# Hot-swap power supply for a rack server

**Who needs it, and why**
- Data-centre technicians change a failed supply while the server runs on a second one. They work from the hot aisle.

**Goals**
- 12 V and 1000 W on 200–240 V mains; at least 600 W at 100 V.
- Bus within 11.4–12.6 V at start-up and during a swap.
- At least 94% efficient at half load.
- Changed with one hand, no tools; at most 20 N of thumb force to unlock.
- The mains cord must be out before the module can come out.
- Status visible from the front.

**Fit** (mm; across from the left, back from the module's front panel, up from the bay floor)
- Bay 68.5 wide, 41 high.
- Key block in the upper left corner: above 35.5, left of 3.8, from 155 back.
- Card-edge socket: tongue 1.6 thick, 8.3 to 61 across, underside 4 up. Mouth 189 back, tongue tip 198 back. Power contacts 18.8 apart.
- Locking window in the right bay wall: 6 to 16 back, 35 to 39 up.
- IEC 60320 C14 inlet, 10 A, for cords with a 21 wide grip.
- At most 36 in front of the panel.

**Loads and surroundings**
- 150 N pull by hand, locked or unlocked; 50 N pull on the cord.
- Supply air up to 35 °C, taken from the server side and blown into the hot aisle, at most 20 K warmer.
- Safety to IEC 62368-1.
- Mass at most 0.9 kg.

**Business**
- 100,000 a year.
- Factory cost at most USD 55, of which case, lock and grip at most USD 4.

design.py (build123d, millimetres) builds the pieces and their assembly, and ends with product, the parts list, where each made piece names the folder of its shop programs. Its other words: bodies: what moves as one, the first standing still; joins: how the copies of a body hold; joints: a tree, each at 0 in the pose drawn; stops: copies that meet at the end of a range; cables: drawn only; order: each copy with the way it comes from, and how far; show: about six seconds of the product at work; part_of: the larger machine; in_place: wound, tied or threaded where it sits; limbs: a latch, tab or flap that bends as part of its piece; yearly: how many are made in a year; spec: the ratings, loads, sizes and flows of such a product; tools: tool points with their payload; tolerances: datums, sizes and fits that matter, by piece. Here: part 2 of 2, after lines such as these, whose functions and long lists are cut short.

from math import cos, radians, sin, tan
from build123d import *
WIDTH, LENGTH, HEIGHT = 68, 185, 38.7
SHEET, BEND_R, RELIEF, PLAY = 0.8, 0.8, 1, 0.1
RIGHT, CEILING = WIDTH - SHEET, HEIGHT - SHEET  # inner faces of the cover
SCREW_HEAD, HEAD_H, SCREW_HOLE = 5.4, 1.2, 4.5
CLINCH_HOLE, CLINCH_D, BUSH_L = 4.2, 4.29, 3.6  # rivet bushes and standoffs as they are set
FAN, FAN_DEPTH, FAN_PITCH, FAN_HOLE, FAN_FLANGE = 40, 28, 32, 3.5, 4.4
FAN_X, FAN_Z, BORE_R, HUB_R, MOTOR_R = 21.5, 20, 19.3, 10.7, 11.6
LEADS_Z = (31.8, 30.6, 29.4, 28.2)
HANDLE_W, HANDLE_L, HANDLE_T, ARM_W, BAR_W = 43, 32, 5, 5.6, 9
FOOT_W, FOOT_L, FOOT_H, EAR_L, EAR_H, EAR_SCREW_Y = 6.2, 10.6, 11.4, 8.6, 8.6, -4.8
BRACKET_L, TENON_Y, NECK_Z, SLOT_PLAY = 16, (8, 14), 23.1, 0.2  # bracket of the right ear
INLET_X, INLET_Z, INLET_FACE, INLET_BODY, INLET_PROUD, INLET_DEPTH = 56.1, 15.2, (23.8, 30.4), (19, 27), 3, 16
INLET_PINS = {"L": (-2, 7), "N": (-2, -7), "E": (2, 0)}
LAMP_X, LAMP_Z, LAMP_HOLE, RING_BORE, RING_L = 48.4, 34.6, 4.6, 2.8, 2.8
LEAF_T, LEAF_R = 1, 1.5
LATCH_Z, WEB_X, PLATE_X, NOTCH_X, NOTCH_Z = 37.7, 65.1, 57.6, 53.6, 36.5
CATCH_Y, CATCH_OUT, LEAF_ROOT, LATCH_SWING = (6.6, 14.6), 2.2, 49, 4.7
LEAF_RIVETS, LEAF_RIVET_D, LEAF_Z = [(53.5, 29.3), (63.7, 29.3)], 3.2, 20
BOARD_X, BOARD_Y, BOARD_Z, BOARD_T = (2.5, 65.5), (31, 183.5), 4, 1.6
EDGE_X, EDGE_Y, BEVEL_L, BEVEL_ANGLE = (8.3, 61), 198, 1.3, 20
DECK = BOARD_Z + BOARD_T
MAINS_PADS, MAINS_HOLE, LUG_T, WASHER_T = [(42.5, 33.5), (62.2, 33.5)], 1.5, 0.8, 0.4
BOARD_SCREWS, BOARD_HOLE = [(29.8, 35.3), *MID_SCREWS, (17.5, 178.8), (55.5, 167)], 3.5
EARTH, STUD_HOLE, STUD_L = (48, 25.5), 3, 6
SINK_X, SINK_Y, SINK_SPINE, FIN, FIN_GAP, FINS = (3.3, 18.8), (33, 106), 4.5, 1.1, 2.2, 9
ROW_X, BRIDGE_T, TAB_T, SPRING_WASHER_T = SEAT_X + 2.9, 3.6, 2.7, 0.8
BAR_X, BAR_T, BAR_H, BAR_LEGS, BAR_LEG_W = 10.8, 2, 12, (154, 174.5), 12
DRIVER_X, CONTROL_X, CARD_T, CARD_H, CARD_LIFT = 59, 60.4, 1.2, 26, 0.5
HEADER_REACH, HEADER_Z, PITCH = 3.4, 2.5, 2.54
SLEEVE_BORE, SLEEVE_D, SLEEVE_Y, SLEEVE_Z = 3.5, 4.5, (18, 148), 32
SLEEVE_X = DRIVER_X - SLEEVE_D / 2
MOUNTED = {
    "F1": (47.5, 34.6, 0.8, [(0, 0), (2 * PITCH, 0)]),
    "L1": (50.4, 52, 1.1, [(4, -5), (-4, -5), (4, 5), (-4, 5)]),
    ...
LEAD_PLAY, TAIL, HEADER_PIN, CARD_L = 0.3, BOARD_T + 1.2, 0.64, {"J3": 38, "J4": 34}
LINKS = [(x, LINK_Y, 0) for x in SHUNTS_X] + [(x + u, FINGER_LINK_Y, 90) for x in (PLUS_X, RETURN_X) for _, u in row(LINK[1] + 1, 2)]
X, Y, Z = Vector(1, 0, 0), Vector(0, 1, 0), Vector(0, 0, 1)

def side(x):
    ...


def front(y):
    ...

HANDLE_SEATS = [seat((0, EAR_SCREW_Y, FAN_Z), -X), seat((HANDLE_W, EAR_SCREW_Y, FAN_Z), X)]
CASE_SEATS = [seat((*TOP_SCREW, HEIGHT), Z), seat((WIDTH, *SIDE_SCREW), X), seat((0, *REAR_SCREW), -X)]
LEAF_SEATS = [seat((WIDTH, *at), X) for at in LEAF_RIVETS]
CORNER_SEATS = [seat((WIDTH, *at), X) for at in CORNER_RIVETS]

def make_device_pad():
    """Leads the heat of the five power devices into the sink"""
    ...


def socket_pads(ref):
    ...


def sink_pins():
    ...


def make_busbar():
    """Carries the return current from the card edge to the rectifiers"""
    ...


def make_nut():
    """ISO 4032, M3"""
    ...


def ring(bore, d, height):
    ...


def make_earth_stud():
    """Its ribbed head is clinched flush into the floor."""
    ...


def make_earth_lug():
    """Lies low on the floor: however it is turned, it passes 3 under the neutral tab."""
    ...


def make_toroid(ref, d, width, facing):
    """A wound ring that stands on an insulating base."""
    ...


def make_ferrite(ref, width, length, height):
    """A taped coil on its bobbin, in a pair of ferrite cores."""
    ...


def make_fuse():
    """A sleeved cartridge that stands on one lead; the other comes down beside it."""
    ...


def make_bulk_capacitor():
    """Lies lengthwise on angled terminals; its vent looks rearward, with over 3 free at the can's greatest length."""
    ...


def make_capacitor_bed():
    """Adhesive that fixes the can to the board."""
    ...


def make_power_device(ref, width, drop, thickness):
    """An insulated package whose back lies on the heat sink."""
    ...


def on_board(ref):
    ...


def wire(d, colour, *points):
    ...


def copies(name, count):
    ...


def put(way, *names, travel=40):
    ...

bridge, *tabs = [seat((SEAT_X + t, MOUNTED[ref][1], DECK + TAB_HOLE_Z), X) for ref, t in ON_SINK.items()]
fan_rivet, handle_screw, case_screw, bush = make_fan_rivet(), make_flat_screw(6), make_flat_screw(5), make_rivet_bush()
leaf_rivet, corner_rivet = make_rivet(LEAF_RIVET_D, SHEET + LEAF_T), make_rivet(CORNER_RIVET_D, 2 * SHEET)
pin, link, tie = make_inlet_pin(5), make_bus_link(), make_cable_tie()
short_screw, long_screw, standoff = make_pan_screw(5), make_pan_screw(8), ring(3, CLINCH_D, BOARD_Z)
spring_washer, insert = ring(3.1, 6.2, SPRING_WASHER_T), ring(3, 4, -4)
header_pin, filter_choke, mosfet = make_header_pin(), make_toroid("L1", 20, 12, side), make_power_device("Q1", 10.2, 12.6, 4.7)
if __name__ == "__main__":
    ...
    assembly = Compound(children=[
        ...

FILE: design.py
        side(SINK_X[1]).location * Pos(0, DECK) * make_device_pad(),  # Device pad-1
        side(BAR_X - BAR_T / 2).location * Pos(0, DECK) * make_busbar(),  # Busbar-1
        *[Pos(x, y, BOARD_Z - BAR_T) * Rot(0, 0, turn) * link for x, y, turn in LINKS],  # Bus link
        *[on_board(ref) * filter_choke for ref in ("L1", "L2")],  # Filter choke

        on_board("L3") * make_toroid("L3", 28, 16, front),  # Boost choke-1
        on_board("L4") * make_ferrite("L4", 14, 20, 20),  # Resonant choke-1
        on_board("T1") * make_ferrite("T1", 33, 30, 28),  # Main transformer-1
        on_board("T2") * make_ferrite("T2", 14, 20, 18),  # Standby transformer-1
        on_board("F1") * make_fuse(),  # Fuse-1
        on_board("C6") * make_bulk_capacitor(),  # Bulk capacitor-1
        on_board("C6") * make_capacitor_bed(),  # Capacitor bed-1
        on_board("D1") * make_power_device("D1", 22, 15.2, BRIDGE_T),  # Bridge rectifier-1
        on_board("D2") * make_power_device("D2", 10.2, 12.6, 4.7),  # Boost diode-1
        *[on_board(ref) * mosfet for ref in ("Q1", "Q2", "Q3")],  # MOSFET
        Pos(*EARTH) * make_earth_stud(),  # Earth stud-1
        Pos(*EARTH, SHEET) * ring(3.2, 6, WASHER_T),  # Toothed washer-1
        Pos(*EARTH, SHEET + WASHER_T) * make_earth_lug(),  # Earth lug-1
        Pos(*EARTH, SHEET + WASHER_T + LUG_T) * make_nut(),  # Earth nut-1
        *[Pos(*at) * standoff for at in BOARD_SCREWS],  # Standoff
        *[Pos(*at, DECK) * short_screw for at in BOARD_SCREWS],  # Board screw
        *[at * spring_washer for at in tabs],  # Spring washer
        *[at * long_screw for at in (bridge, *(tab * Pos(0, 0, SPRING_WASHER_T) for tab in tabs))],  # Device screw
        *[at * Pos(0, 0, -HEAD_H - SLOT_PLAY) * insert for at in HANDLE_SEATS],  # Handle insert
        *[at * handle_screw for at in HANDLE_SEATS],  # Handle screw
        *[at * case_screw for at in CASE_SEATS],  # Case screw
        *[at * Pos(0, 0, -SHEET) * bush for at in CASE_SEATS],  # Rivet bush
        *[at * leaf_rivet for at in LEAF_SEATS],  # Leaf rivet
        *[at * corner_rivet for at in CORNER_SEATS],  # Corner rivet
    ])


def made(folder, material, finish, **more):
    return {"folder": folder, "material": material, "finish": finish, **more}


def bought(name, material, finish, grams, **more):
    return {"bought": name, "material": material, "finish": finish, "grams": grams, **more}


def thread(male, top, bottom):
    return [{"male": male, "d": 3, "pitch": 0.5, "from": [0, 0, top], "to": [0, 0, bottom]}]


def punched(*at):
    return {"at": at, "size": [0, 0.08], "position": 0.15}


def to_socket(ref, way, lane):
    """A lead's run through the sleeve to the control card."""
    u, v = socket_pads(ref)[way]
    y, z = MOUNTED["J4"][1] - CARD_L["J4"] / 2 + u, DECK + CARD_LIFT + v
    x, high = SLEEVE_X + 1.1 * cos(radians(60 * lane)), SLEEVE_Z + 1.1 * sin(radians(60 * lane))
    run = [(x, along, high) for along in range(SLEEVE_Y[0] - 1, SLEEVE_Y[1] + 2, 12)]
    return *run, (x - 3, y - 4, high + 1.5), (CONTROL_X - 9, y, z + 1.5), (CONTROL_X - 6, y, z)


def from_inlet(pole):
    x, z = INLET_X + INLET_PINS[pole][0], INLET_Z + INLET_PINS[pole][1]
    return (x, INLET_DEPTH + 5, z), (x, INLET_DEPTH + 8, z)


FAN_NAME, INLET_NAME = "fan 40 x 28 12 V 8 W 24 CFM, four leads", "IEC 60320 C14 snap-in inlet 250 V 10 A"
HEADER_NAME, HEADER_PINS = "right-angle pin header 2.54", copies("Header pin", 24)
SINK_PINS, BUS_LINKS = copies("Sink pin", 2), copies("Bus link", len(LINKS))
STEEL = "galvanised steel DX51D"
DEVICES = ["Bridge rectifier-1", "Boost diode-1", *copies("MOSFET", 3)]
INSERTED = [*copies("Filter choke", 2), "Boost choke-1", "Resonant choke-1", "Main transformer-1",
            "Standby transformer-1", "Bulk capacitor-1", "Fuse-1", "Busbar-1"]

product = {
    "name": "Hot-swap server power supply, 12 V 1000 W",
    "yearly": 100000,
    "part_of": "rack server",
    "pieces": {
        "Base": made("base", STEEL, "zinc steel"),
        "Cover": made("cover", STEEL, "zinc steel"),
        "Latch leaf": made("latch_leaf", "stainless steel 420", "stainless steel"),  # formed soft, then hardened to spring temper
        "Thumb cap": made("thumb_cap", "PC-ABS V0", "#b8283c plastic"),
        "Handle": made("handle", "PA6-GF30 V0", "black plastic"),
        "Handle bracket": made("handle_bracket", STEEL, "zinc steel"),
        "Fan rivet": made("fan_rivet", "PA6 V0", "#333333 plastic"),
        "Lamp ring": made("lamp_ring", "TPU", "black plastic"),
        "Rating label": made("rating_label", "PET", "white plastic"),
        "Hub label": made("hub_label", "PET", "#55cfd2 plastic"),
        # liner and cover film are flame-retardant insulating film
        "Liner": made("liner", "PET", "white plastic", flexible=True),
        "Cover film": made("cover_film", "PET", "white plastic"),
        "Thermal pad": made("thermal_pad", "silicone", "grey rubber"),  # filled with ceramic, 5 W/mK
        "Device pad": made("device_pad", "silicone", "grey rubber"),  # on glass cloth, 5 W/mK
        "Main board": made("main_board", "FR4", "green plastic"),
        "Driver card": made("driver_card", "FR4", "green plastic"),
        "Control card": made("control_card", "FR4", "green plastic"),
        "Heat sink": made("heat_sink", "aluminium 6063-T6", "aluminium"),
        "Busbar": made("busbar", "copper", "tin"),
        "Bus link": made("bus_link", "copper", "tin"),
        "Fan frame": bought(FAN_NAME, "PBT-GF30 V0", "black plastic", 32),
        "Fan rotor": bought(FAN_NAME, "PBT-GF30 V0", "black plastic", 18),
        "Inlet": bought(INLET_NAME, "PA6 V0", "black plastic", 6),
        "Inlet pin": bought(INLET_NAME, "brass", "nickel", 1),
        "Inlet earth pin": bought(INLET_NAME, "brass", "nickel", 1),
        "Status lamp": {"bought": "LED 3", "finish": "clear"},
        "Driver header": bought(HEADER_NAME, "PA6 V0", "black plastic", 0.2),
        "Control header": bought(HEADER_NAME, "PA6 V0", "black plastic", 0.2),
        "Header pin": bought(HEADER_NAME, "brass", "tin", 0.03),
        "Fan connector": bought("wire-to-board connector 2.0, 4 ways, 2 A", "PA6 V0", "white plastic", 0.5),
        "Lamp connector": bought("wire-to-board connector 2.0, 2 ways, 2 A", "PA6 V0", "white plastic", 0.3),
        "Fuse": bought("ceramic fuse 5 x 20 T12.5A H 250 V with leads, sleeved", "ceramic", "black plastic", 1.5),
        "Filter choke": bought("common-mode choke 2 x 3 mH 10 A, loss 1 W", "ferrite", "#b5622d paint", 18),
        "Boost choke": bought("ring choke 300 uH 12 A, loss 6 W", "ferrite", "#b5622d paint", 60),
        "Resonant choke": bought("PQ20 litz-wire choke 15 uH 7 A, loss 3 W", "ferrite", "dark grey plastic", 22),
        "Main transformer": bought("PQ32 transformer 16:1:1, 90 uH, foil secondary, reinforced insulation, taped core, loss 9 W",
                                   "ferrite", "yellow plastic", 115),
        "Standby transformer": bought("EE19 flyback transformer 12 V 1.8 A, bias 14 V, reinforced insulation, taped core, loss 1 W",
                                      "ferrite", "yellow plastic", 14),
        "Bulk capacitor": bought("electrolytic capacitor 560 uF 450 V 105 C, 30 x 40, angled terminals", "aluminium", "black plastic", 48),
        "Capacitor bed": bought("elastic epoxy staking compound, V0", "epoxy", "white plastic", 0.6),
        "Lead sleeve": bought("silicone-glass sleeving 3.5 x 0.5, 7 kV, reinforced insulation", "silicone", "black rubber", 1.2),
        "Cable tie": bought("cable tie 1.8 x 70", "PA6 V0", "white plastic", 0.1),
        "Sink pin": bought("knurled solder pin 1.5 x 8", "brass", "tin", 0.1),
        "Bridge rectifier": bought("GBU bridge rectifier 800 V 15 A, loss 7 W", "epoxy", "black plastic", 4),
        "Boost diode": bought("SiC diode 650 V 8 A TO-220F, loss 4 W", "epoxy", "black plastic", 2),
        "MOSFET": bought("MOSFET 600 V 60 mOhm TO-220F, loss 3 W", "epoxy", "black plastic", 2),
        "Earth lug": bought("crimp ring terminal M3", "copper", "tin", 0.6),
        "Toothed washer": bought("DIN 6797 A toothed washer 3.2", "steel", "zinc steel", 0.06),
        "Spring washer": bought("DIN 127 B spring washer 3", "spring steel", "zinc steel", 0.1),
        "Earth stud": bought("self-clinching stud M3 x 6 for 0.8 sheet", "steel", "zinc steel", 0.4, threads=thread(True, STUD_L, 1.2)),
        "Earth nut": {"bought": "ISO4032 M3"},
        "Board screw": {"bought": "ISO7045 M3x5"},
        "Device screw": {"bought": "ISO7045 M3x8"},
        "Standoff": bought("self-clinching standoff M3 x 4 for 0.8 sheet", "steel", "zinc steel", 0.3,
                           threads=thread(False, BOARD_Z, 0)),
        "Rivet bush": bought("miniature rivet bush M3 for 0.8 sheet", "steel", "zinc steel", 0.4,
                             threads=thread(False, -0.6, -BUSH_L)),
        "Case screw": bought("undercut countersunk screw M3 x 5, thread lock", "steel", "zinc steel", 0.3,
                             threads=thread(True, -HEAD_H, -5)),
        "Handle insert": {"bought": "INSERT M3x4"},
        "Handle screw": bought("undercut countersunk screw M3 x 6, thread lock", "steel", "zinc steel", 0.4,
                               threads=thread(True, -HEAD_H, -6)),
        "Leaf rivet": bought("semi-tubular rivet 3.2 x 3", "steel", "blackened steel", 0.2),
        "Corner rivet": bought("semi-tubular rivet 2 x 3", "steel", "blackened steel", 0.1),
    },
    "bodies": {"case": ["Base-1"], "rotor": ["Fan rotor-1"]},
    "joins": [
        # the standoffs' flush heads are clinched, and the bushes' spigots flared
        *([name, "Base-1", "press"] for name in [*copies("Standoff", 5), *copies("Rivet bush", 2), "Earth stud-1"]),
        ["Rivet bush-3", "Cover-1", "press"],
        *([name, "Cover-1", "stake"] for name in copies("Leaf rivet", 2) + copies("Corner rivet", 2)),
        *([name, "Fan frame-1", "snap"] for name in copies("Fan rivet", 4)),
        *([name, "Latch leaf-1", "stake"] for name in copies("Leaf rivet", 2)),
        ["Thumb cap-1", "Latch leaf-1", "snap"], ["Inlet-1", "Base-1", "snap"], ["Lamp ring-1", "Base-1", "snap"],
        ["Status lamp-1", "Lamp ring-1", "press"],
        *([name, "Handle-1", "press"] for name in copies("Handle insert", 2)),  # knurled and melted in
        ["Rating label-1", "Cover-1", "glue"], ["Hub label-1", "Base-1", "glue"], ["Cover film-1", "Cover-1", "glue"],
        ["Capacitor bed-1", "Bulk capacitor-1", "glue"], ["Capacitor bed-1", "Main board-1", "glue"],
        *([name, held, "tie"] for name in copies("Cable tie", 2) for held in ("Lead sleeve-1", "Driver card-1")),
        *([name, "Heat sink-1", "press"] for name in SINK_PINS),
        *([name, "Base-1", "glue"] for name in copies("Thermal pad", 2)),  # by their own tack
        *([name, "Main board-1", "solder"] for name in [*DEVICES, *INSERTED, *HEADER_PINS, *SINK_PINS, *BUS_LINKS]),
        *([name, "Driver card-1", "solder"] for name in HEADER_PINS[:12]),
        *([name, "Control card-1", "solder"] for name in (*HEADER_PINS[12:], "Fan connector-1", "Lamp connector-1")),
    ],
    "joints": [{"name": "fan", "type": "hinge", "on": "case", "moves": "rotor", "at": [FAN_X, 15, FAN_Z], "axis": -Y}],

    # the leaf bends along its free length, not at one line
    "limbs": [{"name": "latch", "of": "Latch leaf-1", "box": [[50, -30, 15], [75, LEAF_ROOT, 40]],
               "at": [RIGHT - LEAF_T / 2, LEAF_ROOT, 29], "axis": -Z, "range": [0, LATCH_SWING], "with": ["Thumb cap-1"]}],
    "stops": [{"joint": "latch", "at": 0, "between": ["latch", "Cover-1"]},
              {"joint": "latch", "at": LATCH_SWING, "between": ["latch", "Base-1"]}],
    # the mains wires are soldered and sleeved at the inlet, and the earth wire is crimped in its lug
    "cables": [
        wire(2.2, "brown", *from_inlet("L"), (47, 27.5, 20), (43, 31.5, 15), (*MAINS_PADS[0], 9), (*MAINS_PADS[0], DECK)),
        wire(2.2, "blue", *from_inlet("N"), (56, 29, 11), (60.5, 32.5, 12), (*MAINS_PADS[1], 9), (*MAINS_PADS[1], DECK)),
        wire(2.2, "green", *from_inlet("E"), (62, EARTH[1], 11), (61.5, EARTH[1], 4), (EARTH[0] + 9, EARTH[1], 3)),
        *(wire(1, colour, (FAN_X + 8.5 + 0.7 * n, 2.2, z - 4), (35, 2.2, z - 1), (39, 2.2, z), (43.5, 2.6, z), (48, 7, z + 1.2),
               *to_socket("J2", n, 2 + n))
          for n, (colour, z) in enumerate(zip(("red", "white", "blue", "black"), LEADS_Z))),
        *(wire(1, colour, (LAMP_X + u, RING_L + 5, LAMP_Z), (LAMP_X + u + 1, 11 - u / 2, LAMP_Z), *to_socket("D1", n, n))
          for n, (colour, u) in enumerate((("black", PITCH / 2), ("red", -PITCH / 2)))),
    ],
    "order": [
        {"put": ["Base-1"]},
        put(-Z, *copies("Standoff", 5), "Earth stud-1"), put(-Z, "Rivet bush-1", travel=8), put(-X, "Rivet bush-2", travel=8),
        {"put": ["Handle bracket-1"], "path": [-X * 3, Y * 11, Z * 45]},
        {"group": "grip", "steps": [{"put": ["Handle-1"]}, put(-X, "Handle insert-1"), put(X, "Handle insert-2")]},
        put(-Y, "@grip"), put(-X, "Handle screw-1"), put(X, "Handle screw-2"),
        {"put": ["Liner-1"], "path": [Z * 3.5, Y * 200]},
        put(Z, *copies("Thermal pad", 2)),
        {"group": "sink", "steps": [{"put": ["Heat sink-1"]}, put(-Z, *SINK_PINS), put(X, "Device pad-1"), put(X, *DEVICES),
                                    put(X, *copies("Spring washer", 4)), put(X, *copies("Device screw", 5))]},
        {"group": "driver", "steps": [{"put": ["Driver card-1"]}, put(X, "Driver header-1", *HEADER_PINS[:12])]},
        {"group": "control", "steps": [{"put": ["Control card-1"]}, put(X, "Control header-1", *HEADER_PINS[12:]),
                                       put(-X, "Fan connector-1", "Lamp connector-1")]},
        {"group": "board", "steps": [{"put": ["Main board-1"]}, put(-Z, *BUS_LINKS), put(Z, *INSERTED), put(Z, "@sink"),
                                     {"put": ["Capacitor bed-1"], "in_place": "poured"}, put(Z, "@driver"), put(Z, "@control")]},
        {"put": ["@board"], "path": [Z * 2.55, Y * 200]},
        put(Z, *copies("Board screw", 5)),
        put(-Y, "Inlet-1", *copies("Inlet pin", 2), "Inlet earth pin-1"),
        put(Z, "Toothed washer-1"), put(Z, "Earth lug-1"), put(Z, "Earth nut-1"),
        put(-Y, "Lamp ring-1"), put(Y, "Status lamp-1", travel=10),
        put(Z, "Fan frame-1", "Fan rotor-1", travel=45), put(-Y, *copies("Fan rivet", 4)),
        put(Z, "Lead sleeve-1"), {"put": copies("Cable tie", 2), "in_place": "tied"},
        {"group": "lid", "steps": [{"put": ["Cover-1"]}, put(-Z, "Cover film-1"), put(X, "Rivet bush-3", travel=5),
                                   put(-X, *copies("Corner rivet", 2), travel=8), put(-X, "Latch leaf-1", travel=80),
                                   put(-X, *copies("Leaf rivet", 2), travel=80), put(-Y, "Thumb cap-1")]},
        {"put": ["@lid"], "path": [X * 5, Z * 50]},
        put(Z, "Case screw-1"), put(X, "Case screw-2"), put(-X, "Case screw-3"),
        put(Z, "Rating label-1"), {"put": ["Hub label-1"], "path": [-Y * 5, Z * 40]},
    ],
    "show": [{"light": True, "seconds": 0.5}, {"move": {"fan": 2160}, "seconds": 3.5, "steady": True},
             {"light": False, "seconds": 0.4}, {"move": {"latch": LATCH_SWING}, "seconds": 1}, {"move": {"latch": 0}, "seconds": 0.6}],
    "spec": {
        "size": [WIDTH + CATCH_OUT, EDGE_Y + HANDLE_L, FAN + 0.4], "grams": 780, "volts": 230, "watts": 1000,
        "mates": [["Inlet-1", "C14"], ["Fan frame-1", "fan 40"], ["Base-1", "fan 40 seat"]],
        "swap": {"pull": -Y, "grip": "Handle-1", "release": "latch", "tools": False},
        "air": {"in": Y, "watts": 70, "rise": 15},
        "amps": {"Busbar-1": 83.3, **dict.fromkeys(BUS_LINKS, 83.3 / 2), "Inlet pin-1": 10},
        "loads": [{"on": "Handle-1", "newtons": 150, "way": -Y, "at": [FAN_X, BAR_W - HANDLE_L, FAN_Z]},
                  {"on": "Inlet-1", "newtons": 50, "way": -Y, "at": [INLET_X, INLET_DEPTH - 2, INLET_Z]},
                  {"joint": "latch", "newtons": 30}],
    },
    "tolerances": {
        "Base": {"datums": [[5, 100, CEILING], [0, 100, 20], [51, 0, 30.5]],
                 "features": [*(punched(*at, SHEET / 2) for at in (*BOARD_SCREWS, EARTH)),
                              {"at": [HANDLE_W - SHEET / 2, TENON_Y[0] - SLOT_PLAY, SHEET / 2], "place": 0.15}]},
        "Cover": {"datums": [[30, 100, CEILING], [RIGHT, 100, 20], [50, 0, HEIGHT - SHEET / 2]],
                  "features": [*(punched(WIDTH - SHEET + PLAY, *at) for at in LEAF_RIVETS),
                               {"at": [HANDLE_W - SHEET / 2, TENON_Y[0] - SLOT_PLAY, HEIGHT - SHEET / 2], "place": 0.15}]},
        "Latch leaf": {"datums": [[RIGHT, 45, 28], [RIGHT - LEAF_T / 2, *LEAF_RIVETS[0]], [62, 5, LATCH_Z]],
                       "features": [*(punched(RIGHT - LEAF_T / 2, *at) for at in LEAF_RIVETS),
                                    {"at": [WIDTH + 1, CATCH_Y[0], LATCH_Z - LEAF_T / 2], "place": 0.2}]},
        "Handle bracket": {"datums": [[10, FAN_Z, 0], [TENON_Y[0], 0.5, SHEET / 2]],
                           "features": [punched(EAR_SCREW_Y, FAN_Z, PLAY)]},
        "Handle": {"datums": [[SHEET - HANDLE_W / 2, -1.5, 3]],
                   "features": [{"at": [hand * (HANDLE_W / 2 - 4), EAR_SCREW_Y, 0], "size": [-0.05, 0.05]} for hand in (-1, 1)]},
        "Heat sink": {"datums": [[10, 70, 0], [SINK_X[1], 73, 10]],
                      "features": [{"at": [*at, 2], "size": [0, 0.06], "position": 0.2} for at in sink_pins()]},
        "Lamp ring": {"datums": [[2.5, 0, 0]], "features": [{"at": [RING_BORE / 2, 0, -1], "size": [-0.05, 0.05]}]},
    },
}
